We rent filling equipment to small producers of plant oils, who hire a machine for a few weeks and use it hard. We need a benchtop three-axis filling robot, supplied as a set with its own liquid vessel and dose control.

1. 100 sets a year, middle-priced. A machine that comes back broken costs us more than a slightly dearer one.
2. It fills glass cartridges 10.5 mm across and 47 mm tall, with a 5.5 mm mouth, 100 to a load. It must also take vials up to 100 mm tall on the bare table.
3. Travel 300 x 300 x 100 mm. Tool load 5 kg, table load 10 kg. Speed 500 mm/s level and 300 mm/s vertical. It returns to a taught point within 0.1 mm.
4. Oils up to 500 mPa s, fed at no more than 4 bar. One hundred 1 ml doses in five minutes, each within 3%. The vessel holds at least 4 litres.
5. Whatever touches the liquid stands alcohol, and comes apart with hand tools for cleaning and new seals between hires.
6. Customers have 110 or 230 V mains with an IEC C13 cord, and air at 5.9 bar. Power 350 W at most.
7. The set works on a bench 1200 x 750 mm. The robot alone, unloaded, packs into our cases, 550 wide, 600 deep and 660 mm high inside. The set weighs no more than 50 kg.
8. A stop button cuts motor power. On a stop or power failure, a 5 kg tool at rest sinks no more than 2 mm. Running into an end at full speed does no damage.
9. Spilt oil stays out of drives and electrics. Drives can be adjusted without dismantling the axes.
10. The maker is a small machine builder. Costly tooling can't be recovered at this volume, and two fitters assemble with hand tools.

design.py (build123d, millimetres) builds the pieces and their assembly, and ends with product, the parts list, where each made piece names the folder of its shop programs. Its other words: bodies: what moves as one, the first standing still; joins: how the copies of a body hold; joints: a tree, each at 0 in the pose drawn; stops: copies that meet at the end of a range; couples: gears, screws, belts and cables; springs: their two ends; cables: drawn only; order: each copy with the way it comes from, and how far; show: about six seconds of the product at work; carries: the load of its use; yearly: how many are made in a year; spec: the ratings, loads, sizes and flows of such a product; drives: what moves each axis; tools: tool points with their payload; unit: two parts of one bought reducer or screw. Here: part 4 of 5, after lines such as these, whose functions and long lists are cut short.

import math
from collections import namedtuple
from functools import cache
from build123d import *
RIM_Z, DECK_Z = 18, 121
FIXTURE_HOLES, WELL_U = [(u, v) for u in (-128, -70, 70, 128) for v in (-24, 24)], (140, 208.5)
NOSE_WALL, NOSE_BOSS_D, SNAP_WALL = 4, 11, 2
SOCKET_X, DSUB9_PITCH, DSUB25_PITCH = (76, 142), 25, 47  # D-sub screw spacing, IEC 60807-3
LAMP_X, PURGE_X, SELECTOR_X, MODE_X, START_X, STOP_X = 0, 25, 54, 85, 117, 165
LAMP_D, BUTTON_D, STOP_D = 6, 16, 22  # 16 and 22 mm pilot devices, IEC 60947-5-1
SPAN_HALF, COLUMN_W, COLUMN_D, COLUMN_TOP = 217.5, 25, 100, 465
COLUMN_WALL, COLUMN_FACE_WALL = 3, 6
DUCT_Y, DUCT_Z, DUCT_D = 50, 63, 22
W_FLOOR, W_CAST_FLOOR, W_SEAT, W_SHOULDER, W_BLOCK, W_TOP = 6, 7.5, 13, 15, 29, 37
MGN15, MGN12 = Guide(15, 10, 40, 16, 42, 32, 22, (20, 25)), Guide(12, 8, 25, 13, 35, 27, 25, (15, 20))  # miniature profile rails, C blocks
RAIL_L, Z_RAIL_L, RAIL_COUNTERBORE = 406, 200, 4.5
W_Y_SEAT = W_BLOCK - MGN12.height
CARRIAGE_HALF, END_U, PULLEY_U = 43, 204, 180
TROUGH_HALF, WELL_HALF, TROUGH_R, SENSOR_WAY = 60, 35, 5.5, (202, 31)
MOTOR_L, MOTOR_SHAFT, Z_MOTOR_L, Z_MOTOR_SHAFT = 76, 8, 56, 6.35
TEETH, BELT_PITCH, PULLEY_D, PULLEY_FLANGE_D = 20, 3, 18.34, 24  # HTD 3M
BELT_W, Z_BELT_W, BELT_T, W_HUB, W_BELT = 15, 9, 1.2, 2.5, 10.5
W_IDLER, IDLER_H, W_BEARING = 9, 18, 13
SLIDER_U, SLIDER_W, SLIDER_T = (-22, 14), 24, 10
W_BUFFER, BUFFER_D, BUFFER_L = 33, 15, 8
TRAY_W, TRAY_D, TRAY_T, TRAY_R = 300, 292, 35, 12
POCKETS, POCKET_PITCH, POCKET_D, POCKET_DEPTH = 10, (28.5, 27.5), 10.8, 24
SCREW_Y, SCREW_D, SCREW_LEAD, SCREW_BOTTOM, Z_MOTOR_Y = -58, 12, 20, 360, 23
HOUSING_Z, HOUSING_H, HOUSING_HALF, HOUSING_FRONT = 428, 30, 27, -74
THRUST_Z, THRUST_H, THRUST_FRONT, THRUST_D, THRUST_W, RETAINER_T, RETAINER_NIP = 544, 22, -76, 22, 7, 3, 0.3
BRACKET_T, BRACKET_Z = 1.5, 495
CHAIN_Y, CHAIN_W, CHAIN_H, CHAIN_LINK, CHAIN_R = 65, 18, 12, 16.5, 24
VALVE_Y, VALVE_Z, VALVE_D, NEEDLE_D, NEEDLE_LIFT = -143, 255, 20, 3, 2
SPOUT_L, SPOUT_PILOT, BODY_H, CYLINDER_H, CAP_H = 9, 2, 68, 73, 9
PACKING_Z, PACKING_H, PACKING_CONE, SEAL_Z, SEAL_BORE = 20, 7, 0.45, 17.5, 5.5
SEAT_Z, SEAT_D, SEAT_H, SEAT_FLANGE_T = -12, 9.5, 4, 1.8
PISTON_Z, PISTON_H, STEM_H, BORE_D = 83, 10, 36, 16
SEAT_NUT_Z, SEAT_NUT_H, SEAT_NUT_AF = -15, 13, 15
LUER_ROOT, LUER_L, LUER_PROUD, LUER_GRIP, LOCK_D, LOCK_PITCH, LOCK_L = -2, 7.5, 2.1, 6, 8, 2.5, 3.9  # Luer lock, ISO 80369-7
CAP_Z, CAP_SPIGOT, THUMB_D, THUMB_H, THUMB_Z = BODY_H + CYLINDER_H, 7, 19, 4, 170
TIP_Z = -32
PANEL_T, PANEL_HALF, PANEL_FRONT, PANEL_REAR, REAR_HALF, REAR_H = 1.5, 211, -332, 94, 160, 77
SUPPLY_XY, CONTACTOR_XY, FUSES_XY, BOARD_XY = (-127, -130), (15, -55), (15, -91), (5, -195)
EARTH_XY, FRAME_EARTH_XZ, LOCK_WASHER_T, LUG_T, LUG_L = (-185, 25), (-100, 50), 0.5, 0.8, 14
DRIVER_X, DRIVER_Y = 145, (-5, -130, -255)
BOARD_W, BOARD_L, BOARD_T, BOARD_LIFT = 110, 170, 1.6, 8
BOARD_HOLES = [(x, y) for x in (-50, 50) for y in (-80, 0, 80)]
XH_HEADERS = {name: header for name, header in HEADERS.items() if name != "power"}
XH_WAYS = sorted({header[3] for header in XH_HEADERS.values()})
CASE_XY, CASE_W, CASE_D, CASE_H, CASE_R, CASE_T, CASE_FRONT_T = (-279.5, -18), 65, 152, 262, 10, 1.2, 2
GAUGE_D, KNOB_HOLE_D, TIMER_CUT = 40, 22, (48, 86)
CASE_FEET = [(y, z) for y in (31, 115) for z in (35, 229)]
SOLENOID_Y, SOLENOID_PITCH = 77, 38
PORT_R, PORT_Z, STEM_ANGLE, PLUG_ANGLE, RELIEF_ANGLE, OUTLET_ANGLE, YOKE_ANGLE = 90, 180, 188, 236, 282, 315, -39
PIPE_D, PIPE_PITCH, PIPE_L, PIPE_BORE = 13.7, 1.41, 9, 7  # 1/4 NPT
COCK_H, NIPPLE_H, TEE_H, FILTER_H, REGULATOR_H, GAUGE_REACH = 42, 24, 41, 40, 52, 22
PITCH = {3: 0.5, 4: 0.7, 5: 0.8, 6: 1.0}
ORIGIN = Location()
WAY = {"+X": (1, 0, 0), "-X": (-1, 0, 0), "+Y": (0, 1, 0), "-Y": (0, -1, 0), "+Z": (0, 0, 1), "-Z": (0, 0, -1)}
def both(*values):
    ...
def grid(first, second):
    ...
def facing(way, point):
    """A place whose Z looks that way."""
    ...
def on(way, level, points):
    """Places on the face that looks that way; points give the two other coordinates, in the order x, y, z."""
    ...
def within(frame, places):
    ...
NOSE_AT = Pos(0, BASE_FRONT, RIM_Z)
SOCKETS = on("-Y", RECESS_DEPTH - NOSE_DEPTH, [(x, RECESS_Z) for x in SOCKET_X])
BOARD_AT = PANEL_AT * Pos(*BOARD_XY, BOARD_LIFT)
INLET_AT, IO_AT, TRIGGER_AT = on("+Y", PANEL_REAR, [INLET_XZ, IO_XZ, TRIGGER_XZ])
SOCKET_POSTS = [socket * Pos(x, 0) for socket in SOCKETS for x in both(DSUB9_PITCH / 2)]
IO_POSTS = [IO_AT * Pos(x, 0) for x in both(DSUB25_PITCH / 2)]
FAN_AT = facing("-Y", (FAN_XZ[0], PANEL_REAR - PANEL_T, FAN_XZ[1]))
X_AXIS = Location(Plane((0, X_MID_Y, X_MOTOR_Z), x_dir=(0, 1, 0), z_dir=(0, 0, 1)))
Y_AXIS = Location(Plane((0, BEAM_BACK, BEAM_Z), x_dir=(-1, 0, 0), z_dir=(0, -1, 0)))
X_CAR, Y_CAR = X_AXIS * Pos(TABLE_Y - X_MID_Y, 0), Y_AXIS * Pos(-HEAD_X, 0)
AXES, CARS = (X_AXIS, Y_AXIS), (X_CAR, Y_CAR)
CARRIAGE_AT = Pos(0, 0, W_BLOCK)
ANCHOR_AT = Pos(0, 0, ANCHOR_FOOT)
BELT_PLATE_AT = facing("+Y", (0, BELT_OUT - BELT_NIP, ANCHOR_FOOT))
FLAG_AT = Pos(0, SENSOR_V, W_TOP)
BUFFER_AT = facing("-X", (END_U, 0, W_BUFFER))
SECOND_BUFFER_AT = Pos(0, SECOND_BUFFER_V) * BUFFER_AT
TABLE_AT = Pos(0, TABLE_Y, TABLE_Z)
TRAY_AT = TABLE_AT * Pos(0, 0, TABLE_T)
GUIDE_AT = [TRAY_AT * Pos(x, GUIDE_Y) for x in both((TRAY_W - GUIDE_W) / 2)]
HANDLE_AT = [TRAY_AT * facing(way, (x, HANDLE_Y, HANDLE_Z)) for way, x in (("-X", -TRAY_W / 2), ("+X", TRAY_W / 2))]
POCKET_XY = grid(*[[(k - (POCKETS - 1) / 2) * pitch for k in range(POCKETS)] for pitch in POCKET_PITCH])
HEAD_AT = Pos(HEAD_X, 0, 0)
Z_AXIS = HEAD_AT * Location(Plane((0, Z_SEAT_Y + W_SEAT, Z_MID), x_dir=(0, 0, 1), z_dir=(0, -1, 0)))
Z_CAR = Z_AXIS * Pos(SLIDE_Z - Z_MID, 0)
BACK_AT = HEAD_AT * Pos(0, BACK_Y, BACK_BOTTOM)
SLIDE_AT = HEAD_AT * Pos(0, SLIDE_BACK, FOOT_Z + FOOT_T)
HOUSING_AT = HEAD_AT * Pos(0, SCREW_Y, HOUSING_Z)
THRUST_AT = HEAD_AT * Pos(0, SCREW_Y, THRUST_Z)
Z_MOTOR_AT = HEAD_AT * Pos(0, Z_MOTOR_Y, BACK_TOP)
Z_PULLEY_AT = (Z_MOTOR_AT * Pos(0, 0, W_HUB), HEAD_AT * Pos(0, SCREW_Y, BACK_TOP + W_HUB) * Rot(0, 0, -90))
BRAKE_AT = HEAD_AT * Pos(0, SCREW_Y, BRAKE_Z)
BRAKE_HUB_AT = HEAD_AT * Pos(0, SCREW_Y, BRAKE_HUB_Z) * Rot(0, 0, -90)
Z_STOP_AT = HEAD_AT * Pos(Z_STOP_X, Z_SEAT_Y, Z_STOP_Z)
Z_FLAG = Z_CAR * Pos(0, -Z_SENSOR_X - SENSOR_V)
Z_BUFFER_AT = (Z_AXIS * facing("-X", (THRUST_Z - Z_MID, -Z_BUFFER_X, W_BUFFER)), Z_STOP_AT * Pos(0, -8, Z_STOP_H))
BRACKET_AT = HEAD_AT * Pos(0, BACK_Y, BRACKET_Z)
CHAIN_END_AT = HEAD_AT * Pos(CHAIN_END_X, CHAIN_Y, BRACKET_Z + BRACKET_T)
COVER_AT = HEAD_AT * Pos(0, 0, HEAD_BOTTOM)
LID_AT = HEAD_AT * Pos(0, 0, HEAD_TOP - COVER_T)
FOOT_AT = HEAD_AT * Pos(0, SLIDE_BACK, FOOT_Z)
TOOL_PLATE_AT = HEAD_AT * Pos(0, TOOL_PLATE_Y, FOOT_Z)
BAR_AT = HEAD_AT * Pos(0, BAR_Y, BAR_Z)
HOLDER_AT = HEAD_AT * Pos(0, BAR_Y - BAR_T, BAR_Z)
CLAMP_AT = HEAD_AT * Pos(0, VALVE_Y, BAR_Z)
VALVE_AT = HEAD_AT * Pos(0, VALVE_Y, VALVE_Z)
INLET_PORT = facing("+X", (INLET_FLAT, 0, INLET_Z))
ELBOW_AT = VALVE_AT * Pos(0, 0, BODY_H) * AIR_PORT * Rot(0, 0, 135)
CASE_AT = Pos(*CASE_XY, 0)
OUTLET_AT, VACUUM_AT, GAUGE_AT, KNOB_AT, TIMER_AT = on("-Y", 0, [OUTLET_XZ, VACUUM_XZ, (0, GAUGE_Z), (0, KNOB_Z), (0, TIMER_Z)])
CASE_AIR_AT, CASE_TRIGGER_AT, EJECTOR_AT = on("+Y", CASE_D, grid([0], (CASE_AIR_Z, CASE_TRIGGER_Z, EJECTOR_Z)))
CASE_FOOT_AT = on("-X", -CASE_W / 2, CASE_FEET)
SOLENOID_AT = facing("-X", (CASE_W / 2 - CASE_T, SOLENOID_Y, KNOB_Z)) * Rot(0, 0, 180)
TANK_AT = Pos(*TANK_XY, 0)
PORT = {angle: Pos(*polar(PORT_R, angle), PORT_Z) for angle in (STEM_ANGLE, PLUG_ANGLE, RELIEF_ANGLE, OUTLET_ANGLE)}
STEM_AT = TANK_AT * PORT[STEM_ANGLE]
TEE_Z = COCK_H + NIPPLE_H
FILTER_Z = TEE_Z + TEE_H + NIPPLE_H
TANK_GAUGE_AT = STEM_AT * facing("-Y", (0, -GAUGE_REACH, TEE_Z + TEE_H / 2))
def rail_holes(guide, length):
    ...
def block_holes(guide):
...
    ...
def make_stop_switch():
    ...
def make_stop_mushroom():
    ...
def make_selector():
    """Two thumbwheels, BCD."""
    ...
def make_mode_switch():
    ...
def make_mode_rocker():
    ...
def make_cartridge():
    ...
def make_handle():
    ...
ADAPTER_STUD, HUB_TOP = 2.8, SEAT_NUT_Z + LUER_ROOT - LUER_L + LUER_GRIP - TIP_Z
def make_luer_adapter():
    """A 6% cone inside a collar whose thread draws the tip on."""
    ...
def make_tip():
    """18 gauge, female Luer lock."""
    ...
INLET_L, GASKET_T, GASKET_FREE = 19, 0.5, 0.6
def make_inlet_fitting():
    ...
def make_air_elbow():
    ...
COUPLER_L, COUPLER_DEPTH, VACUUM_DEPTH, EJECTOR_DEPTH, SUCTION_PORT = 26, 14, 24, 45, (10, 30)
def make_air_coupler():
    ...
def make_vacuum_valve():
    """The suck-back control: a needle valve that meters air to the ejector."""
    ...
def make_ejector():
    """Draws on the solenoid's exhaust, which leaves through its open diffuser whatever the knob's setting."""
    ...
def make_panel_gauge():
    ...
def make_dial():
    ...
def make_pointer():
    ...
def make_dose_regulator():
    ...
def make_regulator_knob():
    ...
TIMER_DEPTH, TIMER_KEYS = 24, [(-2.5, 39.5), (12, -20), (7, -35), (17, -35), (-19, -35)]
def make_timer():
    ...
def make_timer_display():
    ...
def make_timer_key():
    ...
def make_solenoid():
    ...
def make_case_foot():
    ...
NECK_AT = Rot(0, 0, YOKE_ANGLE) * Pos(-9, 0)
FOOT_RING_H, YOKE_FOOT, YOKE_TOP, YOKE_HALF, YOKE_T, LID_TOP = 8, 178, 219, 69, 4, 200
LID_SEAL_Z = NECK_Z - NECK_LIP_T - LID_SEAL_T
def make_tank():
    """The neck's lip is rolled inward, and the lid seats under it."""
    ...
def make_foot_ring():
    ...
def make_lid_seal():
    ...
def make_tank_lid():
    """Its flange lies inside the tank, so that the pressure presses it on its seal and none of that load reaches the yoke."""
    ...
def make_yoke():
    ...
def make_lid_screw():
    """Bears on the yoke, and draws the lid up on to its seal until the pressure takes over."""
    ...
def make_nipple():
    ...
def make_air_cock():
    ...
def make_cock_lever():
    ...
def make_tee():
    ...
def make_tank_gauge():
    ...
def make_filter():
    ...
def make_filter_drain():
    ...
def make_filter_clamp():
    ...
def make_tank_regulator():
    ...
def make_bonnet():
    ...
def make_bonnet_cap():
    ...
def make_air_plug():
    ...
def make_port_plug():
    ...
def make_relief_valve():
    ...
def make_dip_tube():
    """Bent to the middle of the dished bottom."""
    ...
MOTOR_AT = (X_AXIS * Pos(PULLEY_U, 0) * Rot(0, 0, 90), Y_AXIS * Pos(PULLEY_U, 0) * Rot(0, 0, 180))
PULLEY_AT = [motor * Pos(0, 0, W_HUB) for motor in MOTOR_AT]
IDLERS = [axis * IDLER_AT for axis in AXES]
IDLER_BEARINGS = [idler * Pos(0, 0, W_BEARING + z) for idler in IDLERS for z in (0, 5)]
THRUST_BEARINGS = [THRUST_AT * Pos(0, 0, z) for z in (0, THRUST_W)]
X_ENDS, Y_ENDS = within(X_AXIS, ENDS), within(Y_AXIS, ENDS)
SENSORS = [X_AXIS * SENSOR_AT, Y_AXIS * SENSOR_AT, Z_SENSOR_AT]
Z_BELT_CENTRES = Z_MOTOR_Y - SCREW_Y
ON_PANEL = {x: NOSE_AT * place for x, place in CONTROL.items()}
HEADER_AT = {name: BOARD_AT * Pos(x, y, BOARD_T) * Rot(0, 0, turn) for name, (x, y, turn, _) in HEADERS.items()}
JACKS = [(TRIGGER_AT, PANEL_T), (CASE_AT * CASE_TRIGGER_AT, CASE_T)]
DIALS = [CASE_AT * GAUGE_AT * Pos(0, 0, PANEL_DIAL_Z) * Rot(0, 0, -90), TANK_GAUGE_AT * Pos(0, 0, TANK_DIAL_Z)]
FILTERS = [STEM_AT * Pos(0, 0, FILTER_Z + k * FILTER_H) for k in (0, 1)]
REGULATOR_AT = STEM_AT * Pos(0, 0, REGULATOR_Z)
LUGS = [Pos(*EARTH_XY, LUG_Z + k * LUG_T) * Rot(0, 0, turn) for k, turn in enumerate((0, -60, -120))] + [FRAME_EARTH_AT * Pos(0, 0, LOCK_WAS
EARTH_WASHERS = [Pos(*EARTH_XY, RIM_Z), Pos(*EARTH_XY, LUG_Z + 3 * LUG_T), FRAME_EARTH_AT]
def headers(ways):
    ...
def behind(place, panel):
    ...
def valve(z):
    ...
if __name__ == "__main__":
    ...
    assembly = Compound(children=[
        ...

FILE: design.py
        # Guides
        *[X_AXIS * Pos(0, v, W_SEAT) * make_rail(MGN15, RAIL_L) for v in X_LINES],  # X rail
        *[X_CAR * place * make_guide_block(MGN15) for place in block_places(MGN15, X_LINES)],  # X block
        *X_RAIL_SCREWS.copies(X_AXIS),  # X rail screw
        *[Y_AXIS * Pos(0, v, W_Y_SEAT) * make_rail(MGN12, RAIL_L) for v in Y_LINES],  # Y rail
        *[Y_CAR * place * make_guide_block(MGN12) for place in block_places(MGN12, Y_LINES)],  # Y block
        *Y_RAIL_SCREWS.copies(Y_AXIS),  # Y rail screw
        Z_AXIS * Pos(0, 0, W_SEAT) * make_rail(MGN15, Z_RAIL_L),  # Z rail-1
        *[Z_CAR * place * make_guide_block(MGN15) for place in block_places(MGN15, [0])],  # Z block
        *Z_RAIL_SCREWS.copies(Z_AXIS),  # Z rail screw
        *(X_BLOCK_SCREWS.copies(X_CAR) + Y_BLOCK_SCREWS.copies(Y_CAR) + Z_BLOCK_SCREWS.copies(Z_CAR)),  # Block screw
        # Belt drives, X then Y
        *[motor * make_motor(MOTOR_L, MOTOR_SHAFT) for motor in MOTOR_AT],  # Motor
        *[motor * make_rotor(MOTOR_L, MOTOR_SHAFT) for motor in MOTOR_AT],  # Rotor
        *MOTOR_SCREWS.copies(*MOTOR_AT, Z_MOTOR_AT),  # Motor screw
        *[pulley * make_pulley(BELT_W, MOTOR_SHAFT) for pulley in PULLEY_AT],  # Pulley
        *set_screws(PULLEY_AT, MOTOR_SHAFT),  # Set screw
        *[axis * Pos(0, 0, W_BELT) * make_belt(2 * PULLEY_U, BELT_W) for axis in AXES],  # Belt
        *[idler * Pos(0, 0, W_IDLER) * make_idler() for idler in IDLERS],  # Idler
        *[place * make_ring(5, 6.9, 5) for place in IDLER_BEARINGS],  # Idler inner ring
        *[place * make_ring(7.3, 11, 5) for place in IDLER_BEARINGS],  # Idler outer ring
        *[idler * Pos(0, 0, W_FLOOR) * make_idler_stud() for idler in IDLERS],  # Idler stud
        *[idler * Pos(0, 0, W_BEARING + 10) * make_ring(3.2, 7, 0.5) for idler in IDLERS],  # Idler washer
        *IDLER_SCREWS.copies(*IDLERS),  # Idler screw
        *[idler * make_idler_slide() for idler in IDLERS],  # Idler slide
        *[behind(idler, SLIDER_T) * make_nut(6, 10, 5.2) for idler in IDLERS],  # Idler nut
        *X_TENSION_SCREWS.copies(X_AXIS),  # X tension screw
        *Y_TENSION_SCREWS.copies(Y_AXIS),  # Y tension screw
        *[car * ANCHOR_AT * make_belt_anchor() for car in CARS],  # Belt anchor
        *[car * BELT_PLATE_AT * make_belt_plate() for car in CARS],  # Belt plate
        *BELT_SCREWS.copies(*CARS),  # Belt screw
        *ANCHOR_SCREWS.copies(*CARS),  # Anchor screw
        X_CAR * CARRIAGE_AT * make_x_carriage(),  # X carriage-1
        Y_CAR * CARRIAGE_AT * make_y_carriage(),  # Y carriage-1
        *[car * FLAG_AT * make_home_flag() for car in (*CARS, Z_FLAG)],  # Home flag
        *FLAG_SCREWS.copies(*CARS, Z_FLAG),  # Flag screw
        *[place * make_home_sensor() for place in SENSORS],  # Home sensor
        *SENSOR_SCREWS.copies(*SENSORS),  # Sensor screw
        *[place * make_buffer() for place in [end * BUFFER_AT for end in X_ENDS + Y_ENDS] + list(Z_BUFFER_AT)],  # Buffer
        *[end * SECOND_BUFFER_AT * make_buffer() for end in X_ENDS],  # Buffer
        # Table
        TABLE_AT * make_table_plate(),  # Table plate-1
        *TABLE_SCREWS.copies(X_CAR),  # Table screw
        *TABLE_DOWELS.copies(X_CAR),  # Table dowel
        *[place * make_tray_guide() for place in GUIDE_AT],  # Tray guide
        *GUIDE_SCREWS.copies(),  # Guide screw
        *TRAY_DOWELS.copies(),  # Tray pin
        TRAY_AT * make_tray(),  # Tray-1
        *[place * make_handle() for place in HANDLE_AT],  # Handle
        *HANDLE_SCREWS.copies(),  # Handle screw
        *[TRAY_AT * Pos(*xy, TRAY_T - POCKET_DEPTH) * make_cartridge() for xy in POCKET_XY],  # Cartridge
        # Head
        BACK_AT * make_z_back_plate(),  # Z back plate-1
        *BACK_SCREWS.copies(Y_CAR),  # Back plate screw
        *BACK_DOWELS.copies(Y_CAR),  # Back plate dowel
        THRUST_AT * make_bearing_block(),  # Bearing block-1
        *THRUST_SCREWS.copies(),  # Bearing block screw
        *THRUST_DOWELS.copies(),  # Bearing block dowel
        *[place * make_ring(8, 12.5, THRUST_W) for place in THRUST_BEARINGS],  # Thrust inner ring
        *[place * make_ring(12.9, THRUST_D, THRUST_W) for place in THRUST_BEARINGS],  # Thrust outer ring
        THRUST_AT * make_bearing_retainer(),  # Bearing retainer-1
        *RETAINER_SCREWS.copies(),  # Retainer screw
        HEAD_AT * Pos(0, SCREW_Y, SCREW_BOTTOM) * make_ball_screw(),  # Ball screw-1
        THRUST_AT * Pos(0, 0, 2 * THRUST_W) * make_screw_spacer(),  # Screw spacer-1
        THRUST_AT * Pos(0, 0, 2 * THRUST_W + SPACER[-1][1]) * make_nut(8, 13, 4),  # Screw lock nut-1
        HOUSING_AT * Pos(0, 0, HOUSING_H) * make_ball_nut(),  # Ball nut-1
        *NUT_SCREWS.copies(),  # Ball nut screw
        HOUSING_AT * make_nut_housing(),  # Nut housing-1
        *HOUSING_SCREWS.copies(),  # Housing screw
        SLIDE_AT * make_z_slide(),  # Z slide-1
        *Z_STOP_PIN.copies(),  # Stop pin
        Z_STOP_AT * make_z_stop(),  # Z stop-1
        *Z_STOP_SCREWS.copies(),  # Z stop screw
        Z_MOTOR_AT * make_z_motor_plate(),  # Z motor plate-1
        *MOTOR_PLATE_SCREWS.copies(),  # Motor plate screw
        Z_MOTOR_AT * make_motor(Z_MOTOR_L, Z_MOTOR_SHAFT),  # Z motor-1
        Z_MOTOR_AT * make_rotor(Z_MOTOR_L, Z_MOTOR_SHAFT),  # Z rotor-1
        BRAKE_AT * make_screw_brake(),  # Z brake-1
        BRAKE_HUB_AT * make_brake_hub(),  # Brake hub-1
        *[seat * Pos(0, 0, -BRAKE_SCREWS.grip) * make_ring(4.5, 8, BRAKE_SPACER_L) for seat in BRAKE_SCREWS.seats],  # Brake spacer
        *BRAKE_SCREWS.copies(),  # Brake screw
        Z_PULLEY_AT[0] * make_pulley(Z_BELT_W, Z_MOTOR_SHAFT),  # Z pulley-1
        Z_PULLEY_AT[1] * make_pulley(Z_BELT_W, Z_MOTOR_SHAFT, PULLEY_D),  # Screw pulley-1
        *set_screws((*Z_PULLEY_AT, BRAKE_HUB_AT), Z_MOTOR_SHAFT),  # Set screw
        Z_MOTOR_AT * Pos(0, -Z_BELT_CENTRES / 2, W_BELT) * Rot(0, 0, 90) * make_belt(Z_BELT_CENTRES, Z_BELT_W),  # Z belt-1
        BRACKET_AT * make_chain_bracket(),  # Chain bracket-1
        *BRACKET_SCREWS.copies(),  # Bracket screw
        CHAIN_END_AT * make_chain_end(),  # Chain end-1
        *CHAIN_END_SCREWS.copies(),  # Chain end screw
        *[behind(seat, CHAIN_END_SCREWS.grip + BRACKET_T) * make_clinch_nut(3) for seat in CHAIN_END_SCREWS.seats],  # Bracket nut
        COVER_AT * make_head_cover(),  # Head cover-1
        LID_AT * make_head_lid(),  # Head lid-1
        *[copy for side in (-1, 1) for copy in COVER_SCREWS[side].copies()],  # Head cover screw
        # Tool
        FOOT_AT * make_z_foot(),  # Z foot-1
        *SLIDE_FOOT_SCREWS.copies(),  # Z foot screw
        *SLIDE_FOOT_DOWELS.copies(),  # Z foot dowel
        TOOL_PLATE_AT * make_tool_plate(),  # Tool plate-1
        *TOOL_PLATE_SCREWS.copies(),  # Tool plate screw
        *TOOL_PLATE_DOWELS.copies(),  # Tool plate dowel
        BAR_AT * make_tool_bar(),  # Tool bar-1
        *BAR_SCREWS.copies(),  # Bar screw
        HOLDER_AT * make_tool_holder(),  # Tool holder-1
        *HOLDER_SCREWS.copies(),  # Holder screw
        *SHANK_SCREWS.copies(),  # Shank screw
        CLAMP_AT * make_valve_clamp(),  # Valve clamp-1
        *CLAMP_SCREWS.copies(),  # Clamp screw
        *CLAMP_DOWELS.copies(),  # Clamp dowel
        # Valve
        VALVE_AT * make_valve_body(),  # Valve body-1
        valve(SEAT_Z) * make_valve_seat(),  # Valve seat-1
        valve((SEAT_Z + SEAT_FLANGE_T - SPOUT_L) / 2) * make_o_ring(CHAMBER_D, 1.5),  # Seat seal-1
        valve(SEAT_NUT_Z) * make_seat_nut(),  # Seat nut-1
        valve(SEAT_NUT_Z) * make_luer_adapter(),  # Luer adapter-1
        valve(TIP_Z) * make_tip(),  # Tip-1
        valve(SEAL_Z + 1) * make_o_ring(NEEDLE_D, 1.5),  # Needle seal-1
        valve(PACKING_Z) * make_packing(),  # Packing-1
        valve(PACKING_Z + PACKING_H) * make_gland(),  # Gland-1
        valve(BODY_H) * make_air_cylinder(),  # Air cylinder-1
        valve(BODY_H - CYLINDER_SPIGOT) * make_rod_bush(),  # Rod bush-1
        valve(BODY_H - 1) * make_o_ring(2.8, 1.5),  # Rod seal-1
        valve(NEEDLE_Z) * make_needle(),  # Needle-1
        valve(PISTON_Z) * make_piston(),  # Piston-1
        valve(PISTON_Z + 5) * make_o_ring(13.3, 1.5),  # Piston seal-1
        valve(PISTON_Z + PISTON_H) * make_valve_spring(),  # Valve spring-1
        valve(CAP_Z) * make_cylinder_cap(),  # Cylinder cap-1
        valve(STROKE_TIP_Z + STROKE_L) * make_stroke_screw(),  # Stroke screw-1
        *[valve(z) * make_thumb_nut() for z in (CAP_Z + CAP_H, THUMB_Z)],  # Thumb nut
        VALVE_AT * INLET_PORT * make_inlet_fitting(),  # Inlet fitting-1
        VALVE_AT * INLET_PORT * make_ring(6, 10, GASKET_FREE),  # Inlet gasket-1
        ELBOW_AT * make_air_elbow(),  # Air elbow-1
        ELBOW_AT * make_ring(5, 8.5, GASKET_FREE),  # Elbow gasket-1
        # Controls
        ON_PANEL[LAMP_X] * make_power_lamp(),  # Power lamp-1
        behind(ON_PANEL[LAMP_X], NOSE_WALL) * make_nut(LAMP_D, 10, 3.2),  # Lamp nut-1
        ON_PANEL[PURGE_X] * make_purge_switch(),  # Purge switch-1
        ON_PANEL[PURGE_X] * make_purge_cap(),  # Purge cap-1
        ON_PANEL[SELECTOR_X] * make_selector(),  # Program selector-1
        ON_PANEL[MODE_X] * make_mode_switch(),  # Mode switch-1
        ON_PANEL[MODE_X] * make_mode_rocker(),  # Mode rocker-1
        ON_PANEL[START_X] * make_start_switch(),  # Start switch-1
        ON_PANEL[START_X] * make_start_cap(),  # Start cap-1
        ON_PANEL[STOP_X] * make_stop_switch(),  # Stop switch-1
        ON_PANEL[STOP_X] * make_stop_mushroom(),  # Stop mushroom-1
        ON_PANEL[STOP_X] * make_ring(STOP_D + 0.3, 40, 1),  # Stop collar-1
        *[behind(ON_PANEL[x], NOSE_WALL) * make_nut(BUTTON_D, 19, 4) for x in (PURGE_X, START_X)],  # Button nut
        *[place * make_nut(STOP_D, 27, 5) for place in (behind(ON_PANEL[STOP_X], NOSE_WALL), CASE_AT * KNOB_AT)],  # Panel nut
        NOSE_AT * SOCKETS[0] * make_dsub_shell(DSUB9_PITCH),  # Pendant socket-1
        NOSE_AT * SOCKETS[0] * make_dsub_insert(DSUB9_PITCH, 9),  # Pendant insert-1
        NOSE_AT * SOCKETS[1] * make_dsub_shell(DSUB9_PITCH),  # Serial socket-1
        NOSE_AT * SOCKETS[1] * make_dsub_insert(DSUB9_PITCH, 9),  # Serial insert-1
        *[place * make_jack_post() for place in within(NOSE_AT, SOCKET_POSTS) + IO_POSTS],  # Jack post
        # Electrics
        Pos(*SUPPLY_XY, RIM_Z) * make_power_supply(),  # Power supply-1
        *SUPPLY_SCREWS.copies(),  # Supply screw
        *[Pos(DRIVER_X, y, RIM_Z) * make_driver() for y in DRIVER_Y],  # Stepper driver
        Pos(*CONTACTOR_XY, RIM_Z) * make_contactor(),  # Contactor-1
        Pos(*FUSES_XY, RIM_Z) * make_fuse_block(),  # Fuse block-1
        *UNIT_SCREWS.copies(),  # Unit screw
        *[behind(seat, UNIT_SCREWS.grip + PANEL_T) * make_clinch_nut(4) for seat in UNIT_SCREWS.seats],  # Unit nut
        BOARD_AT * make_motion_board(),  # Motion board-1
        *[BOARD_AT * Pos(*xy, -BOARD_LIFT) * make_ring(3, 4.2, BOARD_LIFT) for xy in BOARD_HOLES],  # Standoff
        *BOARD_SCREWS.copies(),  # Board screw
        HEADER_AT["power"] * make_power_header(),  # Power header-1
        *headers(2),  # Header 2
        *headers(3),  # Header 3
        *headers(4),  # Header 4
        *headers(5),  # Header 5
        *headers(10),  # Header 10
        *headers(16),  # Header 16
        INLET_AT * make_mains_inlet(),  # Mains inlet-1
        *EARTH_SCREWS.copies(),  # Earth screw
        *FRAME_EARTH_SCREWS.copies(),  # Frame earth screw
        *[place * make_ring(4.3, 8, LOCK_WASHER_T) for place in EARTH_WASHERS],  # Earth lock washer
        *[place * Pos(0, 0, LOCK_WASHER_T) * make_nut(4, 7, 3.2) for place in EARTH_WASHERS[:2]],  # Earth nut
        *[place * make_earth_lug() for place in LUGS],  # Earth lug
        X_AXIS * Pos(*SENSOR_WAY) * make_ring(2, 4.8, W_FLOOR),  # Deck grommet-1
        *[facing("-X", (-SPAN_HALF, y, z)) * make_ring(d - 2.5, d + 0.3, COLUMN_FACE_WALL) for y, z, d in (Y_MOTOR_PORT, Y_SENSOR_PORT)],  # Column grommet
        facing("+X", (-SPAN_HALF - COLUMN_FACE_WALL, DUCT_Y, DUCT_Z)) * make_ring(DUCT_D - 2.5, DUCT_D + 0.3, 25),  # Duct sleeve-1
        FAN_AT * make_fan(),  # Fan-1
        *FAN_SCREWS.copies(),  # Fan screw
        *[behind(seat, FAN_SCREWS.grip) * make_lock_nut() for seat in FAN_SCREWS.seats],  # Fan nut
        IO_AT * make_dsub_shell(DSUB25_PITCH),  # IO socket-1
        IO_AT * make_dsub_insert(DSUB25_PITCH, 25),  # IO insert-1
        *[behind(place, PANEL_T) * Rot(0, 0, 30) * make_nut(3, 5.5, 2.4) for place in IO_POSTS],  # IO nut
        *[place * make_jack() for place, _ in JACKS],  # Jack
        *[behind(place, panel) * make_nut(8, 13, 4) for place, panel in JACKS + [(CASE_AT * VACUUM_AT, CASE_FRONT_T)]],  # Jack nut
        # Dose controller
        CASE_AT * make_case_sleeve(),  # Case sleeve-1
        CASE_AT * make_case_front(),  # Case front-1
        CASE_AT * make_case_back(),  # Case back-1
        *CASE_SCREWS.copies(CASE_AT),  # Case screw
        *[CASE_AT * behind(seat, 2 * CASE_T) * make_clinch_nut(3) for seat in CASE_SCREWS.seats],  # Case nut
        *[CASE_AT * place * make_case_foot() for place in CASE_FOOT_AT],  # Case foot
        *[CASE_AT * place * make_air_coupler() for place in (OUTLET_AT, CASE_AIR_AT)],  # Air coupler
        *[CASE_AT * place * make_nut(12, 18, 6) for place in (behind(OUTLET_AT, CASE_FRONT_T), behind(CASE_AIR_AT, CASE_T))],  # Coupler nut
        CASE_AT * VACUUM_AT * make_vacuum_valve(),  # Vacuum valve-1
        CASE_AT * EJECTOR_AT * make_ejector(),  # Ejector-1
        CASE_AT * EJECTOR_AT * make_nut(8, 13, 4),  # Ejector nut-1
        CASE_AT * GAUGE_AT * make_panel_gauge(),  # Panel gauge-1
        *[place * make_dial() for place in DIALS],  # Dial
        *[place * Rot(0, 0, 220) * make_pointer() for place in DIALS],  # Pointer
        CASE_AT * KNOB_AT * make_dose_regulator(),  # Dose regulator-1
        CASE_AT * KNOB_AT * make_regulator_knob(),  # Regulator knob-1
        CASE_AT * TIMER_AT * make_timer(),  # Timer-1
        CASE_AT * TIMER_AT * make_timer_display(),  # Timer display-1
        *[CASE_AT * TIMER_AT * Pos(*xy) * make_timer_key() for xy in TIMER_KEYS],  # Timer key
        CASE_AT * SOLENOID_AT * make_solenoid(),  # Solenoid valve-1
        *SOLENOID_SCREWS.copies(CASE_AT),  # Solenoid screw
        # Tank
        TANK_AT * make_tank(),  # Tank-1
        TANK_AT * make_foot_ring(),  # Tank foot ring-1
        TANK_AT * NECK_AT * Pos(0, 0, LID_SEAL_Z) * make_lid_seal(),  # Lid seal-1
        TANK_AT * NECK_AT * make_tank_lid(),  # Tank lid-1
        TANK_AT * NECK_AT * make_yoke(),  # Yoke-1
        TANK_AT * NECK_AT * make_lid_screw(),  # Lid screw-1

        TANK_AT * PORT[PLUG_ANGLE] * make_port_plug(),  # Port plug-1
        TANK_AT * PORT[RELIEF_ANGLE] * make_relief_valve(),  # Relief valve-1
        TANK_AT * PORT[OUTLET_ANGLE] * make_dip_tube(),  # Dip tube-1
        STEM_AT * make_air_cock(),  # Air cock-1
        STEM_AT * make_cock_lever(),  # Cock lever-1
        *[STEM_AT * Pos(0, 0, z) * make_nipple() for z in (COCK_H, FILTER_Z - NIPPLE_H)],  # Nipple
        STEM_AT * Pos(0, 0, TEE_Z) * make_tee(),  # Tee-1
        TANK_GAUGE_AT * make_tank_gauge(),  # Tank gauge-1
        *[place * make_filter() for place in FILTERS],  # Filter
        *[place * make_filter_drain() for place in FILTERS],  # Filter drain
        FILTERS[1] * make_filter_clamp(),  # Filter clamp-1
        REGULATOR_AT * Pos(0, 0, -NIPPLE_H) * make_nipple(),  # Brass nipple-1
        REGULATOR_AT * make_tank_regulator(),  # Tank regulator-1
        REGULATOR_AT * make_bonnet(),  # Regulator bonnet-1
        REGULATOR_AT * make_bonnet_cap(),  # Regulator cap-1
        REGULATOR_AT * Pos(0, 0, REGULATOR_H) * make_air_plug(),  # Air plug-1
    ])

# ---------------------------------------------------------------- pieces

WHITE, SILVER, GRAPHITE, BLUE = "#f1f0ea paint", "anodised aluminium", "#5c5a55 anodised aluminium", "#3f73b8 paint"
BLACK, STAINLESS, STEEL, PALE = "black plastic", "stainless steel", "steel", "#c9c7bb paint"
PLATE, SECTION, SHEET, CASTING, WETTED = "aluminium 6061-T6", "aluminium 6063-T6", "aluminium 5052-H32", "aluminium A356", "stainless steel 316"


def made(material, finish, *names, **more):
    return {name: {"folder": name.lower().replace(" ", "_"), "material": material, "finish": finish, **more} for name in names}


def bought(name, material, finish, grams, *threads):
    return {"bought": name, "material": material, "finish": finish, "grams": grams, **({"threads": list(threads)} if threads else {})}


def thread(male, d, pitch, z0, z1, at=ORIGIN):
    start, end = (list((at * Pos(0, 0, z)).position) for z in (z0, z1))
    return {"male": male, "d": d, "pitch": pitch, "from": start, "to": end}


def inner(d, z0, z1, places):
    return [thread(False, d, PITCH[d], z0, z1, place) for place in places]


def pipe_thread(male, at=ORIGIN):
    return thread(male, PIPE_D, PIPE_PITCH, 0, -PIPE_L - (not male), at)


def pipe_ports(height):
    return [pipe_thread(False, place) for place in on("+Z", height, [(0, 0)]) + on("-Z", 0, [(0, 0)])]


def guide_block(name, guide, grams):
    return bought(name, STEEL, STEEL, grams, *inner(3, 0, -4, on("+Z", guide.height, block_holes(guide))))


def pulley(name, bore, grams):
    return bought(name, "aluminium", "aluminium", grams, *inner(3, 8, bore / 2, [facing(way, (0, 0, SET_SCREW_Z)) for way in SET_SCREW_WAYS]))


FASTENERS = {
    "Nose screw": NOSE_SCREWS, "Nose dowel": NOSE_DOWELS, "Panel screw": PANEL_SCREWS, "Foot screw": FOOT_SCREWS,
    "Column screw": COLUMN_SCREWS[1], "Column dowel": COLUMN_DOWELS[1], "Beam screw": BEAM_SCREWS[1], "Beam dowel": BEAM_DOWELS[1],
    "Beam cover screw": STRIP_SCREWS, "Y end screw": Y_END_SCREWS, "Motor cover screw": HOOD_SCREWS, "X cover screw": X_COVER_SCREWS,
    "X end screw": X_END_SCREWS, "Chain screw": CHAIN_SCREWS, "X rail screw": X_RAIL_SCREWS, "Y rail screw": Y_RAIL_SCREWS,
    "Z rail screw": Z_RAIL_SCREWS, "Block screw": X_BLOCK_SCREWS, "Motor screw": MOTOR_SCREWS, "Idler screw": IDLER_SCREWS,
    "X tension screw": X_TENSION_SCREWS, "Y tension screw": Y_TENSION_SCREWS, "Belt screw": BELT_SCREWS, "Anchor screw": ANCHOR_SCREWS,
    "Flag screw": FLAG_SCREWS, "Sensor screw": SENSOR_SCREWS, "Table screw": TABLE_SCREWS, "Table dowel": TABLE_DOWELS,
    "Guide screw": GUIDE_SCREWS, "Tray pin": TRAY_DOWELS, "Handle screw": HANDLE_SCREWS, "Back plate screw": BACK_SCREWS,
    "Back plate dowel": BACK_DOWELS, "Bearing block screw": THRUST_SCREWS, "Bearing block dowel": THRUST_DOWELS,
    "Retainer screw": RETAINER_SCREWS, "Brake screw": BRAKE_SCREWS, "Ball nut screw": NUT_SCREWS, "Housing screw": HOUSING_SCREWS,
    "Z stop screw": Z_STOP_SCREWS, "Motor plate screw": MOTOR_PLATE_SCREWS, "Bracket screw": BRACKET_SCREWS,
    "Chain end screw": CHAIN_END_SCREWS, "Head cover screw": COVER_SCREWS[1], "Z foot screw": SLIDE_FOOT_SCREWS, "Z foot dowel": SLIDE_FOOT_DOWELS,
    "Tool plate screw": TOOL_PLATE_SCREWS, "Tool plate dowel": TOOL_PLATE_DOWELS, "Bar screw": BAR_SCREWS, "Holder screw": HOLDER_SCREWS,
    "Shank screw": SHANK_SCREWS, "Clamp screw": CLAMP_SCREWS, "Clamp dowel": CLAMP_DOWELS, "Supply screw": SUPPLY_SCREWS, "Hatch screw": HATCH_SCREWS,
    "Unit screw": UNIT_SCREWS, "Board screw": BOARD_SCREWS, "Earth screw": EARTH_SCREWS, "Frame earth screw": FRAME_EARTH_SCREWS, "Fan screw": FAN_SCREWS,
    "Case screw": CASE_SCREWS, "Solenoid screw": SOLENOID_SCREWS}
BRIGHT_SCREWS = ("Beam cover screw", "X cover screw", "Head cover screw", "Table screw", "Guide screw", "Handle screw", "Bar screw", "Clamp screw", "Earth screw", "Frame earth screw")
STANDARD = {
    "Set screw": "ISO4026 M3x4", "Idler inner ring": "BEARING 685", "Idler outer ring": "BEARING 685", "Idler washer": "ISO7089 M3",
    "Idler nut": "ISO4032 M6", "Screw lock nut": "ISO4035 M8x1", "Bracket nut": "CLINCH M3", "Unit nut": "CLINCH M4", "Hatch nut": "CLINCH M4", "Case nut": "CLINCH M3",
    "Standoff": "STANDOFF M3x8", "Earth nut": "ISO4032 M4", "Lamp nut": "ISO4035 M6x0.75", "Jack nut": "ISO4035 M8x1", "Ejector nut": "ISO4035 M8x1", "Coupler nut": "ISO4035 M12x1",
    "Fan nut": "ISO10511 M3", "IO nut": "ISO4032 M3", "Stroke screw": f"ROD M5x{STROKE_L}", "Rod seal": "ORING 2.8x1.5", "Piston seal": "ORING 13.3x1.5"}

X_GUIDE, Y_GUIDE, Z_GUIDE = (f"linear guide {size} x {length}, two C blocks" for size, length in (("MGN15", RAIL_L), ("MGN12", RAIL_L), ("MGN15", Z_RAIL_L)))
STEPPER = "three-phase stepper motor NEMA 23 x 76, 1.5 N m, 24 V 3 A"
Z_STEPPER = "three-phase stepper motor NEMA 23 x 56, 0.9 N m, 24 V 3 A"
Z_BRAKE = "power-off brake 0.6 N m, 24 V 4 W, with socket, and hub of bore 6.35"
BALL_SCREW, THRUST_BEARING = "ball screw 12 x 20 with flanged nut, end machined", "angular contact ball bearing 708, 8 x 22 x 7"
PURGE, MODE, START = "push button 16 mm, 24 V 1 A", "rocker switch 24 V 3 A", "lit push button 16 mm, 24 V 1 A"
STOP = "emergency stop button 22 mm, two NC contacts, 24 V 3 A"
PENDANT, SERIAL, IO = "D-sub socket 9-way, blue", "D-sub socket 9-way, black", "D-sub socket 25-way"
GAUGE, TIMER, REGULATOR = "pressure gauge 40 mm, 0 to 100 psi", "digital dose timer 24 V 3 W", "miniature air regulator, 0 to 100 psi"
TANK, COCK = "pressure tank 316L, 5 l, 100 psi, closure seating from inside", "three-way vent cock 1/4 NPT"
FILTER, TANK_REGULATOR = "modular air filter 1/4 NPT, particle or coalescing", "precision air regulator 1/4 NPT, 0 to 60 psi"

PIECES = {
    **made(CASTING, WHITE, "Base", "Nose"),
    **made(SECTION, SILVER, "Left column", "Right column", "Beam", "Beam cover"),
    **made("galvanised steel DX51D", "zinc steel", "Bottom panel", "Hatch"),
    **made("steel DC01", WHITE, "Head cover", "Head lid", "Chain bracket", "Y motor cover"),
    **made("steel DC01", BLUE, "Case sleeve", "Case front", "Case back"),
    **made("stainless steel 304", STAINLESS, "Home flag", "Belt plate", "Bearing retainer"),
    **made(SHEET, WHITE, "X cover"),
    **made(PLATE, WHITE, "X cover end", "X carriage"),
    **made(PLATE, SILVER, "Y carriage", "Y end block", "Belt anchor", "Idler slide", "Table plate", "Tray guide", "Z back plate", "Z slide",
           "Nut housing", "Bearing block", "Z motor plate", "Z stop", "Z foot", "Tool plate"),
    **made(PLATE, GRAPHITE, "Tool bar", "Tool holder", "Valve clamp"),
    **made("acetal (POM)", "white plastic", "Tray", "Valve seat"),
    **made("PTFE", "white plastic", "Packing"),
    **made("phosphor bronze", "bronze", "Rod bush"),
    **made("stainless steel 303", STAINLESS, "Screw spacer"),
    **made("stainless steel 303", STAINLESS, "Idler stud", threads=[thread(True, 6, 1, STUD_TAIL, -STUD_THREAD)]),
    **made("stainless steel 304", STAINLESS, "Valve spring"),
    **made(WETTED, STAINLESS, "Valve body", threads=[thread(True, 12, 1, SPOUT_PILOT - SPOUT_L, -2), thread(False, 8, 1, LANTERN_Z, LANTERN_Z - GLAND_THREAD), thread(False, 16, 1, BODY_H, BODY_H - LANTERN_THREAD)]),
    **made(WETTED, STAINLESS, "Seat nut", threads=[thread(False, 12, 1, SEAT_NUT_H, SEAT_NUT_H - SEAT_NUT_THREAD), thread(False, 5, 0.8, 0, SEAT_FLOOR)]),
    **made(WETTED, STAINLESS, "Gland", threads=[thread(True, 8, 1, 3, 11)]),
    **made(WETTED, STAINLESS, "Needle", threads=[thread(True, 3, 0.5, NEEDLE_L, NEEDLE_L - NEEDLE_THREAD)]),
    **made("stainless steel 303", STAINLESS, "Air cylinder", threads=[thread(True, 16, 1, -CYLINDER_SPIGOT, -2), thread(False, 18, 1, CYLINDER_H, CYLINDER_H - CAP_THREAD)]),
    **made("stainless steel 303", STAINLESS, "Piston", threads=[thread(False, 3, 0.5, 0, NEEDLE_THREAD + 1)]),
    **made("stainless steel 303", STAINLESS, "Cylinder cap", threads=[thread(True, 18, 1, -CAP_SPIGOT, -2), thread(False, 5, 0.8, -CAP_SPIGOT, CAP_H)]),
    **made("stainless steel 303", STAINLESS, "Thumb nut", threads=[thread(False, 5, 0.8, 0, THUMB_H)]),
    **made("FR4", "green plastic", "Motion board"),
    **{name: {"bought": fastener.bought, **({"finish": STAINLESS} if name in BRIGHT_SCREWS else {})} for name, fastener in FASTENERS.items()},
    **{name: {"bought": standard} for name, standard in STANDARD.items()},
    "Needle seal": {"bought": "ORING 3x1.5", "material": "rubber FKM"}, "Seat seal": {"bought": "ORING 6x1.5", "material": "rubber FKM"},
    "Stop pin": bought("hardened dowel pin ISO 8734, 6 x 20", STEEL, STEEL, 4.4),
    "Foot": bought("rubber foot 28 x 16.5 with steel insert, for M6", "rubber", "black rubber", 14),
    "Drag chain": bought(f"drag chain {CHAIN_H} x {CHAIN_W}, R{CHAIN_R}", "PA6", BLACK, 40),
    "Chain end": bought(f"end bracket for drag chain {CHAIN_H} x {CHAIN_W}", "PA6", BLACK, 6),
    "X rail": bought(X_GUIDE, STEEL, STEEL, 430), "X block": guide_block(X_GUIDE, MGN15, 59),
    "Y rail": bought(Y_GUIDE, STEEL, STEEL, 264), "Y block": guide_block(Y_GUIDE, MGN12, 34),
    "Z rail": bought(Z_GUIDE, STEEL, STEEL, 212), "Z block": guide_block(Z_GUIDE, MGN15, 59),
    "Motor": bought(STEPPER, STEEL, "black paint", 800), "Rotor": bought(STEPPER, STEEL, STEEL, 250),
    "Z motor": bought(Z_STEPPER, STEEL, "black paint", 540), "Z rotor": bought(Z_STEPPER, STEEL, STEEL, 170), "Z brake": bought(Z_BRAKE, STEEL, STEEL, 250),
    "Brake hub": bought(Z_BRAKE, STEEL, STEEL, 21, *inner(3, 8, Z_MOTOR_SHAFT / 2, [facing(way, (0, 0, SET_SCREW_Z)) for way in SET_SCREW_WAYS])),
    "Brake spacer": bought(f"spacer tube 8 x {BRAKE_SPACER_L}, for M4", "aluminium", "aluminium", 3.3),
    "Pulley": pulley("timing pulley HTD 3M, 20 teeth, 15 wide, bore 8", MOTOR_SHAFT, 15),
    "Z pulley": pulley("timing pulley HTD 3M, 20 teeth, 9 wide, bore 6.35", Z_MOTOR_SHAFT, 12),
    "Screw pulley": pulley("timing pulley HTD 3M without flanges, 20 teeth, 9 wide, bore 6.35", Z_MOTOR_SHAFT, 11),
    "Idler": bought("toothed idler HTD 3M, 20 teeth, 15 wide, bore 11", "aluminium", "aluminium", 9),
    "Belt": bought(f"timing belt HTD {2 * 2 * PULLEY_U + TEETH * BELT_PITCH}-3M-{BELT_W}", "rubber", "black rubber", 28),
    "Z belt": bought(f"timing belt HTD {2 * Z_BELT_CENTRES + TEETH * BELT_PITCH}-3M-{Z_BELT_W}", "rubber", "black rubber", 5),
    "Ball screw": bought(BALL_SCREW, STEEL, STEEL, 186, thread(True, 8, 1, *SCREW_THREAD)), "Ball nut": bought(BALL_SCREW, STEEL, STEEL, 150),
    "Thrust inner ring": bought(THRUST_BEARING, STEEL, STEEL, 4), "Thrust outer ring": bought(THRUST_BEARING, STEEL, STEEL, 8),
    "Buffer": bought(f"rubber buffer {BUFFER_D} x {BUFFER_L} with M4 stud", "rubber", "black rubber", 4, thread(True, 4, 0.7, 0, -5)),
    "Home sensor": bought("slotted optical sensor with plug, 24 V 15 mA", "PC", BLACK, 3),
    "Handle": bought("bow handle, 106 between holes", STAINLESS, "chrome", 60),
    "Cartridge": {**bought("glass cartridge 1 ml", "glass", "clear", 4), "prop": True},
    "Luer adapter": bought("male Luer lock adapter with M5 stud", WETTED, STAINLESS, 3, thread(True, 5, 0.8, ADAPTER_STUD, 0), thread(False, LOCK_D, LOCK_PITCH, LUER_ROOT - LUER_L + LUER_PROUD, LUER_ROOT)),
    "Tip": bought("dispensing tip 18 gauge, stainless cannula in a female Luer lock hub", "PP", "#b9b7ae plastic", 1, thread(True, LOCK_D, LOCK_PITCH, HUB_TOP, HUB_TOP - LOCK_L)),
    "Blanking plug": bought("blanking plug for a 6.6 hole", "rubber NBR", "black rubber", 0.4),
    "Inlet gasket": bought("sealing washer M6", "rubber FKM", "black rubber", 0.1), "Elbow gasket": bought("sealing washer M5", "rubber NBR", "black rubber", 0.1),
    "Deck grommet": bought("rubber grommet for a 4.5 hole, bore 1.6, stretched on a 2 mm lead", "rubber", "black rubber", 0.1), "Column grommet": bought("rubber grommet for a 12 hole", "rubber", "black rubber", 0.4),
    "Duct sleeve": bought("rubber cable sleeve for a 22 hole, 25 long", "rubber", "black rubber", 3),
    "Earth lock washer": bought("serrated lock washer DIN 6798 M4", STEEL, "zinc steel", 0.2), "Earth lug": bought("crimp ring lug M4 for 1.5 mm2", "copper", "nickel", 0.8),
    "Inlet fitting": bought("compression fitting M6 for 1/4 tube", WETTED, STAINLESS, 14, thread(True, 6, 1, 0, -4)),
    "Air elbow": bought("push-in swivel elbow M5 for 6 mm tube", "PBT", BLACK, 6, thread(True, 5, 0.8, 0, -4)),
    "Power lamp": bought("indicator lamp 6 mm, 24 V 10 mA", "PC", "#8a2a2a plastic", 2, thread(True, LAMP_D, 0.75, 0, -LAMP_DEPTH)),
    "Purge switch": bought(PURGE, "PA6", BLACK, 8, thread(True, BUTTON_D, 1, 0, -12)), "Purge cap": bought(PURGE, "PC", "#e8601c plastic", 1),
    "Start switch": bought(START, "PA6", BLACK, 9, thread(True, BUTTON_D, 1, 0, -12)), "Start cap": bought(START, "PC", "#2fd060 plastic", 1),
    "Mode switch": bought(MODE, "PA6", BLACK, 4), "Mode rocker": bought(MODE, "PC", "#8e1c24 plastic", 1),
    "Program selector": bought("two-digit thumbwheel switch, BCD, 24 V 0.1 A", "PA6", BLACK, 10),
    "Stop switch": bought(STOP, "PA6", "#9a1622 plastic", 30, thread(True, STOP_D, 1, 0, -12)), "Stop mushroom": bought(STOP, "PA6", "#b01828 plastic", 8),
    "Stop collar": bought(STOP, "PA6", "#e6c619 plastic", 1),
    "Button nut": bought("panel nut M16x1", "PA6", BLACK, 1, thread(False, BUTTON_D, 1, 0, 4)),
    "Panel nut": bought("panel nut M22x1", "PA6", BLACK, 2, thread(False, STOP_D, 1, 0, 5)),
    "Pendant socket": bought(PENDANT, STEEL, "zinc steel", 6), "Pendant insert": bought(PENDANT, "PBT", "#2a78b0 plastic", 1),
    "Serial socket": bought(SERIAL, STEEL, "zinc steel", 6), "Serial insert": bought(SERIAL, "PBT", BLACK, 1),
    "IO socket": bought(IO, STEEL, "zinc steel", 11), "IO insert": bought(IO, "PBT", BLACK, 3),
    "Jack post": bought("D-sub jack post, 4-40 inside, M3 stud", "brass", "nickel", 1, thread(True, 3, 0.5, 1, 1 - POST_STUD)),
    "Power supply": bought("enclosed power supply 100-240 V to 24 V 14.6 A, 350 W", "aluminium", "aluminium", 760, *inner(4, 0, 6, [Pos(*xy) for xy in SUPPLY_HOLES])),
    "Stepper driver": bought("three-phase microstepping driver 24-50 V 5.6 A", "aluminium", "black paint", 280),
    "Contactor": bought("power relay, two poles 30 A, coil 24 V 1.7 W", "PA6", BLACK, 90),
    "Fuse block": bought("fuse block 32 V with negative bus, blade fuses 10 A, 3 A and 1 A", "PA6", BLACK, 40),
    "Power header": bought("JST VH header and latching plug, 2-way, B2P-VH and VHR-2N", "PA6", "white plastic", 1.5),
    **{f"Header {ways}": bought(f"JST XH header and plug, {ways}-way", "PA6", "white plastic", 0.2 * ways) for ways in XH_WAYS},
    "Mains inlet": bought("IEC C14 inlet with switch, fuse 4 A and filter, 250 V", "PA6", BLACK, 90),
    "Fan": bought("fan 60 x 15, 24 V 2 W", "PBT", BLACK, 35),
    "Jack": bought("panel socket M8, 3-way, 24 V 3 A", "brass", "nickel", 5, thread(True, 8, 1, 0, -8)),
    "Case foot": bought("push-in rubber foot 13 x 7", "rubber", "black rubber", 1),
    "Air coupler": bought("bulkhead quick coupling M12x1 for 6 mm tube", "brass", "nickel", 28, thread(True, 12, 1, 0, -COUPLER_DEPTH)),
    "Vacuum valve": bought("bulkhead needle valve M8x1 for 4 mm tube", "brass", BLACK, 12, thread(True, 8, 1, 0, -COUPLER_DEPTH)),
    "Ejector": bought("bulkhead vacuum ejector M8x1, nozzle 0.5, for 4 mm tube", "aluminium", "aluminium", 14, thread(True, 8, 1, 7, -CASE_T)),
    "Panel gauge": bought(GAUGE, "ABS", "chrome", 45), "Tank gauge": bought(GAUGE, STEEL, "black paint", 60, pipe_thread(True)),
    "Dial": bought(GAUGE, "aluminium", "white paint", 2), "Pointer": bought(GAUGE, "aluminium", "black paint", 0.2),
    "Dose regulator": bought(REGULATOR, "aluminium", "black paint", 90, thread(True, KNOB_HOLE_D, 1, 0, 6)), "Regulator knob": bought(REGULATOR, "ABS", BLACK, 14),
    "Timer": bought(TIMER, "ABS", BLACK, 80), "Timer display": bought(TIMER, "PC", "#4a4f50 plastic", 1), "Timer key": bought(TIMER, "PC", "white plastic", 0.1),
    "Solenoid valve": bought("3/2 solenoid valve 24 V 3 W, 8 bar", "aluminium", "aluminium", 85, *inner(3, 0, 7, [Pos(x, 0) for x in both(SOLENOID_PITCH / 2)])),
    "Tank": bought(TANK, WETTED, STAINLESS, 3000, *[pipe_thread(False, port) for port in PORT.values()]), "Tank foot ring": bought(TANK, "rubber", "black rubber", 110),
    "Lid seal": bought(TANK, "rubber FKM", "black rubber", 3), "Tank lid": bought(TANK, WETTED, STAINLESS, 220, thread(False, 6, PITCH[6], LID_TOP, LID_TOP - 10)),
    "Yoke": bought(TANK, WETTED, STAINLESS, 110), "Lid screw": bought(TANK, STEEL, BLACK, 25, thread(True, 6, PITCH[6], LID_TOP + 6, LID_TOP - 8)),
    "Port plug": bought("plug 1/4 NPT", WETTED, STAINLESS, 25, pipe_thread(True)),
    "Relief valve": bought("relief valve 1/4 NPT, 6 bar", "brass", "brass", 60, pipe_thread(True)),
    "Dip tube": bought(TANK, WETTED, STAINLESS, 85, pipe_thread(True)),
    "Air cock": bought(COCK, STAINLESS, STAINLESS, 95, pipe_thread(True), pipe_ports(COCK_H)[0]), "Cock lever": bought(COCK, "PA6", BLACK, 5),
    **{name: bought("hexagon nipple 1/4 NPT", metal, metal, 35, pipe_thread(True), pipe_thread(True, facing("-Z", (0, 0, NIPPLE_H)))) for name, metal in (("Nipple", STAINLESS), ("Brass nipple", "brass"))},
    "Tee": bought("tee 1/4 NPT", STAINLESS, STAINLESS, 65, *pipe_ports(TEE_H), pipe_thread(False, facing("-Y", (0, -GAUGE_REACH, TEE_H / 2)))),
    "Filter": bought(FILTER, "aluminium", "#9b9d98 paint", 150, *pipe_ports(FILTER_H)), "Filter drain": bought(FILTER, "PA6", BLACK, 4), "Filter clamp": bought(FILTER, "aluminium", "#9b9d98 paint", 10),
    "Tank regulator": bought(TANK_REGULATOR, "aluminium", PALE, 130, *pipe_ports(REGULATOR_H)),
    "Regulator bonnet": bought(TANK_REGULATOR, "PA6", BLACK, 70), "Regulator cap": bought(TANK_REGULATOR, "PA6", "#2a64a8 plastic", 1),
    "Air plug": bought("quick coupling plug 1/4 NPT", STEEL, "zinc steel", 28, pipe_thread(True)),
}

# ---------------------------------------------------------------- bodies and joins


def each(name, last, first=1):
    return [f"{name}-{k}" for k in range(first, last + 1)]


def one(*names):
    return [f"{name}-1" for name in names]


def every(name, sets=1):
    return each(name, sets * len(FASTENERS[name]))


def of(name, index, count=None):
    """The copies that belong to one axis or side: 1 is X or left, 2 is Y or right, 3 is Z."""
    count = count or len(FASTENERS[name])
    return each(name, index * count, (index - 1) * count + 1)


def joined(how, piece, copies):
    return [[copy, f"{piece}-1", how] for copy in copies]


def carriage(k):
    return [f"Belt anchor-{k}", f"Belt plate-{k}", f"Home flag-{k}", *of("Belt screw", k), *of("Anchor screw", k), *of("Flag screw", k), *of("Block screw", k)]


Z_BLOCK_COPIES = of("Block screw", 3)[:len(Z_BLOCK_SCREWS)]
CARTRIDGES, PLUGS = each("Cartridge", POCKETS ** 2), each("Blanking plug", len(FIXTURE_HOLES))
HEADER_COPIES = one("Power header") + [copy for ways in XH_WAYS for copy in each(f"Header {ways}", sum(header[3] == ways for header in XH_HEADERS.values()))]
# Tank and dose controller stand on the bench by themselves, and are counted with the frame
# Stroke screw, tool holder and valve clamp are set by hand and then locked, and are counted with the slide
BODIES = {
    "frame": one("Base"),
    "table": [*carriage(1), *each("X block", 4), *one("X carriage", "Table plate", "Tray"), *each("Tray guide", 2), *each("Handle", 2), *CARTRIDGES,
              *[copy for name in ("Table screw", "Table dowel", "Guide screw", "Tray pin", "Handle screw") for copy in every(name)]],
    "head": [*carriage(2), *each("Y block", 4), *each("Thrust outer ring", 2), *each("Buffer", 6, 5), *each("Bracket nut", 2), "Home sensor-3",
             *one("Y carriage", "Z back plate", "Z rail", "Bearing block", "Bearing retainer", "Z stop", "Z motor plate", "Z motor", "Z brake", "Z belt",
                  "Chain bracket", "Chain end", "Head cover", "Head lid"), *of("Motor screw", 3), *of("Sensor screw", 3), *every("Head cover screw", 2), *each("Brake spacer", 2), *every("Brake screw"),
             *[copy for name in ("Back plate screw", "Back plate dowel", "Z rail screw", "Bearing block screw", "Bearing block dowel", "Retainer screw",
                                 "Z stop screw", "Motor plate screw", "Bracket screw", "Chain end screw") for copy in every(name)]],
    "slide": [*each("Z block", 2), *Z_BLOCK_COPIES, "Home flag-3", *of("Flag screw", 3), *each("Thumb nut", 2),
              *one("Z slide", "Stop pin", "Ball nut", "Nut housing", "Z foot", "Tool plate", "Tool bar", "Tool holder", "Valve clamp", "Valve body", "Valve seat", "Seat seal", "Seat nut", "Luer adapter", "Tip",
                   "Needle seal", "Packing", "Gland", "Air cylinder", "Rod bush", "Rod seal", "Valve spring", "Cylinder cap", "Stroke screw", "Inlet fitting", "Inlet gasket", "Air elbow", "Elbow gasket"),
              *[copy for name in ("Ball nut screw", "Housing screw", "Z foot screw", "Z foot dowel", "Tool plate screw", "Tool plate dowel", "Bar screw", "Holder screw",
                                  "Shank screw", "Clamp screw", "Clamp dowel") for copy in every(name)]],
    "needle": one("Needle", "Piston", "Piston seal"),
    **{f"{axis} rotor": [f"Rotor-{k}", f"Pulley-{k}", *of("Set screw", k, 2)] for k, axis in enumerate("XY", 1)},
    **{f"{axis} idler": [f"Idler-{k}", *of("Idler outer ring", k, 2)] for k, axis in enumerate("XY", 1)},
    "Z rotor": ["Z rotor-1", "Z pulley-1", *of("Set screw", 3, 2)],
    "Z screw": [*one("Ball screw", "Screw spacer", "Screw lock nut", "Screw pulley", "Brake hub"), *each("Thrust inner ring", 2), *of("Set screw", 4, 2), *of("Set screw", 5, 2)],
}
JOINS = [
    *joined("press", "Base", every("Nose dowel") + every("Column dowel", 2)), *joined("press", "Beam", every("Beam dowel", 2)),
    *joined("press", "X carriage", every("Table dowel")), *joined("press", "Table plate", every("Tray pin")),
    *joined("press", "Y carriage", every("Back plate dowel")), *joined("press", "Z back plate", every("Bearing block dowel")),
    *joined("press", "Z slide", ["Stop pin-1", *every("Z foot dowel")]), *joined("press", "Z foot", every("Tool plate dowel")),
    ["Clamp dowel-1", "Valve clamp-1", "press"], ["Valve seat-1", "Seat nut-1", "press"],
    ["Tip-1", "Luer adapter-1", "press"],  # the lock's thread draws the two cones tight
    *[[ring, f"Idler-{k}", "press"] for k in (1, 2) for ring in of("Idler outer ring", k, 2)],
    # Nuts and standoffs clinch themselves: the sheet flows into their grooves
    *joined("press", "Bottom panel", each("Unit nut", len(UNIT_SCREWS)) + each("Hatch nut", len(HATCH_SCREWS)) + each("Standoff", len(BOARD_HOLES))),
    *joined("press", "Chain bracket", each("Bracket nut", 2)), *joined("press", "Case back", each("Case nut", len(CASE_SCREWS))),
    # Grommets and plugs hold by their lips
    *joined("press", "Base", one("Deck grommet", "Duct sleeve") + PLUGS), *joined("press", "Left column", each("Column grommet", 2)),
    ["Head lid-1", "Head cover-1", "weld"], ["Case front-1", "Case sleeve-1", "weld"],
    *joined("snap", "Nose", one("Program selector", "Mode switch")), ["Mains inlet-1", "Bottom panel-1", "snap"],
    *joined("snap", "Case front", one("Timer", "Panel gauge")), *joined("snap", "Case sleeve", each("Case foot", len(CASE_FEET))),
    *joined("solder", "Motion board", HEADER_COPIES),
    ["Valve clamp-1", "Valve body-1", "clamp"],
    # Retaining compound on the bush, sealant on the adapter's stud, and threadlocker on the threads that turn or are hammered
    ["Rod bush-1", "Air cylinder-1", "glue"], ["Luer adapter-1", "Seat nut-1", "glue"],
    ["Thumb nut-2", "Stroke screw-1", "glue"], ["Needle-1", "Piston-1", "glue"], ["Screw lock nut-1", "Ball screw-1", "glue"],
    *[[screw, pulley, "glue"] for k, pulley in enumerate(each("Pulley", 2) + one("Z pulley", "Screw pulley", "Brake hub"), 1) for screw in of("Set screw", k, 2)],
    ["Tray-1", "Table plate-1", "rests"], *joined("rests", "Tray", CARTRIDGES),
]

# ---------------------------------------------------------------- order of assembly

UP, DOWN, LEFT, RIGHT, FRONT, REAR = (Vector(WAY[way]) for way in ("+Z", "-Z", "-X", "+X", "-Y", "+Y"))


def put(copies, way=None, travel=40, **more):
    step = {"put": [copies] if isinstance(copies, str) else copies}
    return {**step, **({"from": list(way), "travel": travel} if way else {}), **more}


def group(name, steps, way, travel):
    return [{"group": name, "steps": steps}, put(f"@{name}", way, travel)]


def out_of(place):
    return place.z_axis.direction


def guide_steps(axis, frame, car, guide, length, lines):
    """A rail comes with its blocks, which are pushed apart for the screws under them."""
    along, out, u = frame.x_axis.direction, out_of(frame), (frame.inverse() * car).position.X
    screws = list(zip(every(f"{axis} rail screw"), grid(rail_holes(guide, length), lines)))
    covered = [copy for copy, (hole, _) in screws if abs(hole - u) < CARRIAGE_HALF + 4]
    blocks = each(f"{axis} block", 2 * len(lines))
    apart = {copy: list(along * (-50 if k < len(lines) else 50)) for k, copy in enumerate(blocks)}
    return [*[put([f"{axis} rail-{k + 1}", *blocks[k::len(lines)]], out, 60) for k in range(len(lines))],
            put([copy for copy, _ in screws if copy not in covered], out), put(covered, out, aside=apart)]


def pulley_steps(copy, k, place):
    """A pulley goes on its shaft, then its two set screws."""
    return [put(copy, out_of(place)), *[put(screw, axis.direction) for screw, axis in zip(of("Set screw", k, 2), (place.x_axis, place.y_axis))]]


def drive_steps(k, axis):
    """Motor, idler, belt and carriage of the X or the Y axis. An endless belt is not wound, but slipped over the idler at its slot's inner end."""
    frame = AXES[k - 1]
    out, along, across = out_of(frame), frame.x_axis.direction, frame.y_axis.direction
    bearings = [put([f"Idler inner ring-{n}", f"Idler outer ring-{n}"], out) for n in (2 * k - 1, 2 * k)]
    apart = {copy: list(along * (-30 if n < 2 else 30)) for n, copy in enumerate(each(f"{axis} block", 4))}
    return [
        *group(f"{axis} motor", [put([f"Motor-{k}", f"Rotor-{k}"]), *pulley_steps(f"Pulley-{k}", k, PULLEY_AT[k - 1])], -out, 120),
        put(of("Motor screw", k), -out, 90),
        *group(f"{axis} idler", [put(f"Idler-{k}"), *bearings, put(f"Idler stud-{k}", -out), put(f"Idler washer-{k}", out), put(f"Idler screw-{k}", out)], out, 80),
        put(f"Idler slide-{k}", -out), put(f"Idler nut-{k}", -out), put(f"Belt-{k}", in_place="wound"),
        put(f"Belt anchor-{k}", out, 60), put(f"Belt plate-{k}", out, 60), put(of("Belt screw", k), across, 12, aside=apart),
        *group(f"{axis} carriage", [put(f"{axis} carriage-1"), put(every("Table dowel" if axis == "X" else "Back plate dowel"), out)], out, 60), put(of("Block screw", k), out), put(of("Anchor screw", k), out), put(f"Home flag-{k}", out), put(of("Flag screw", k), out)]
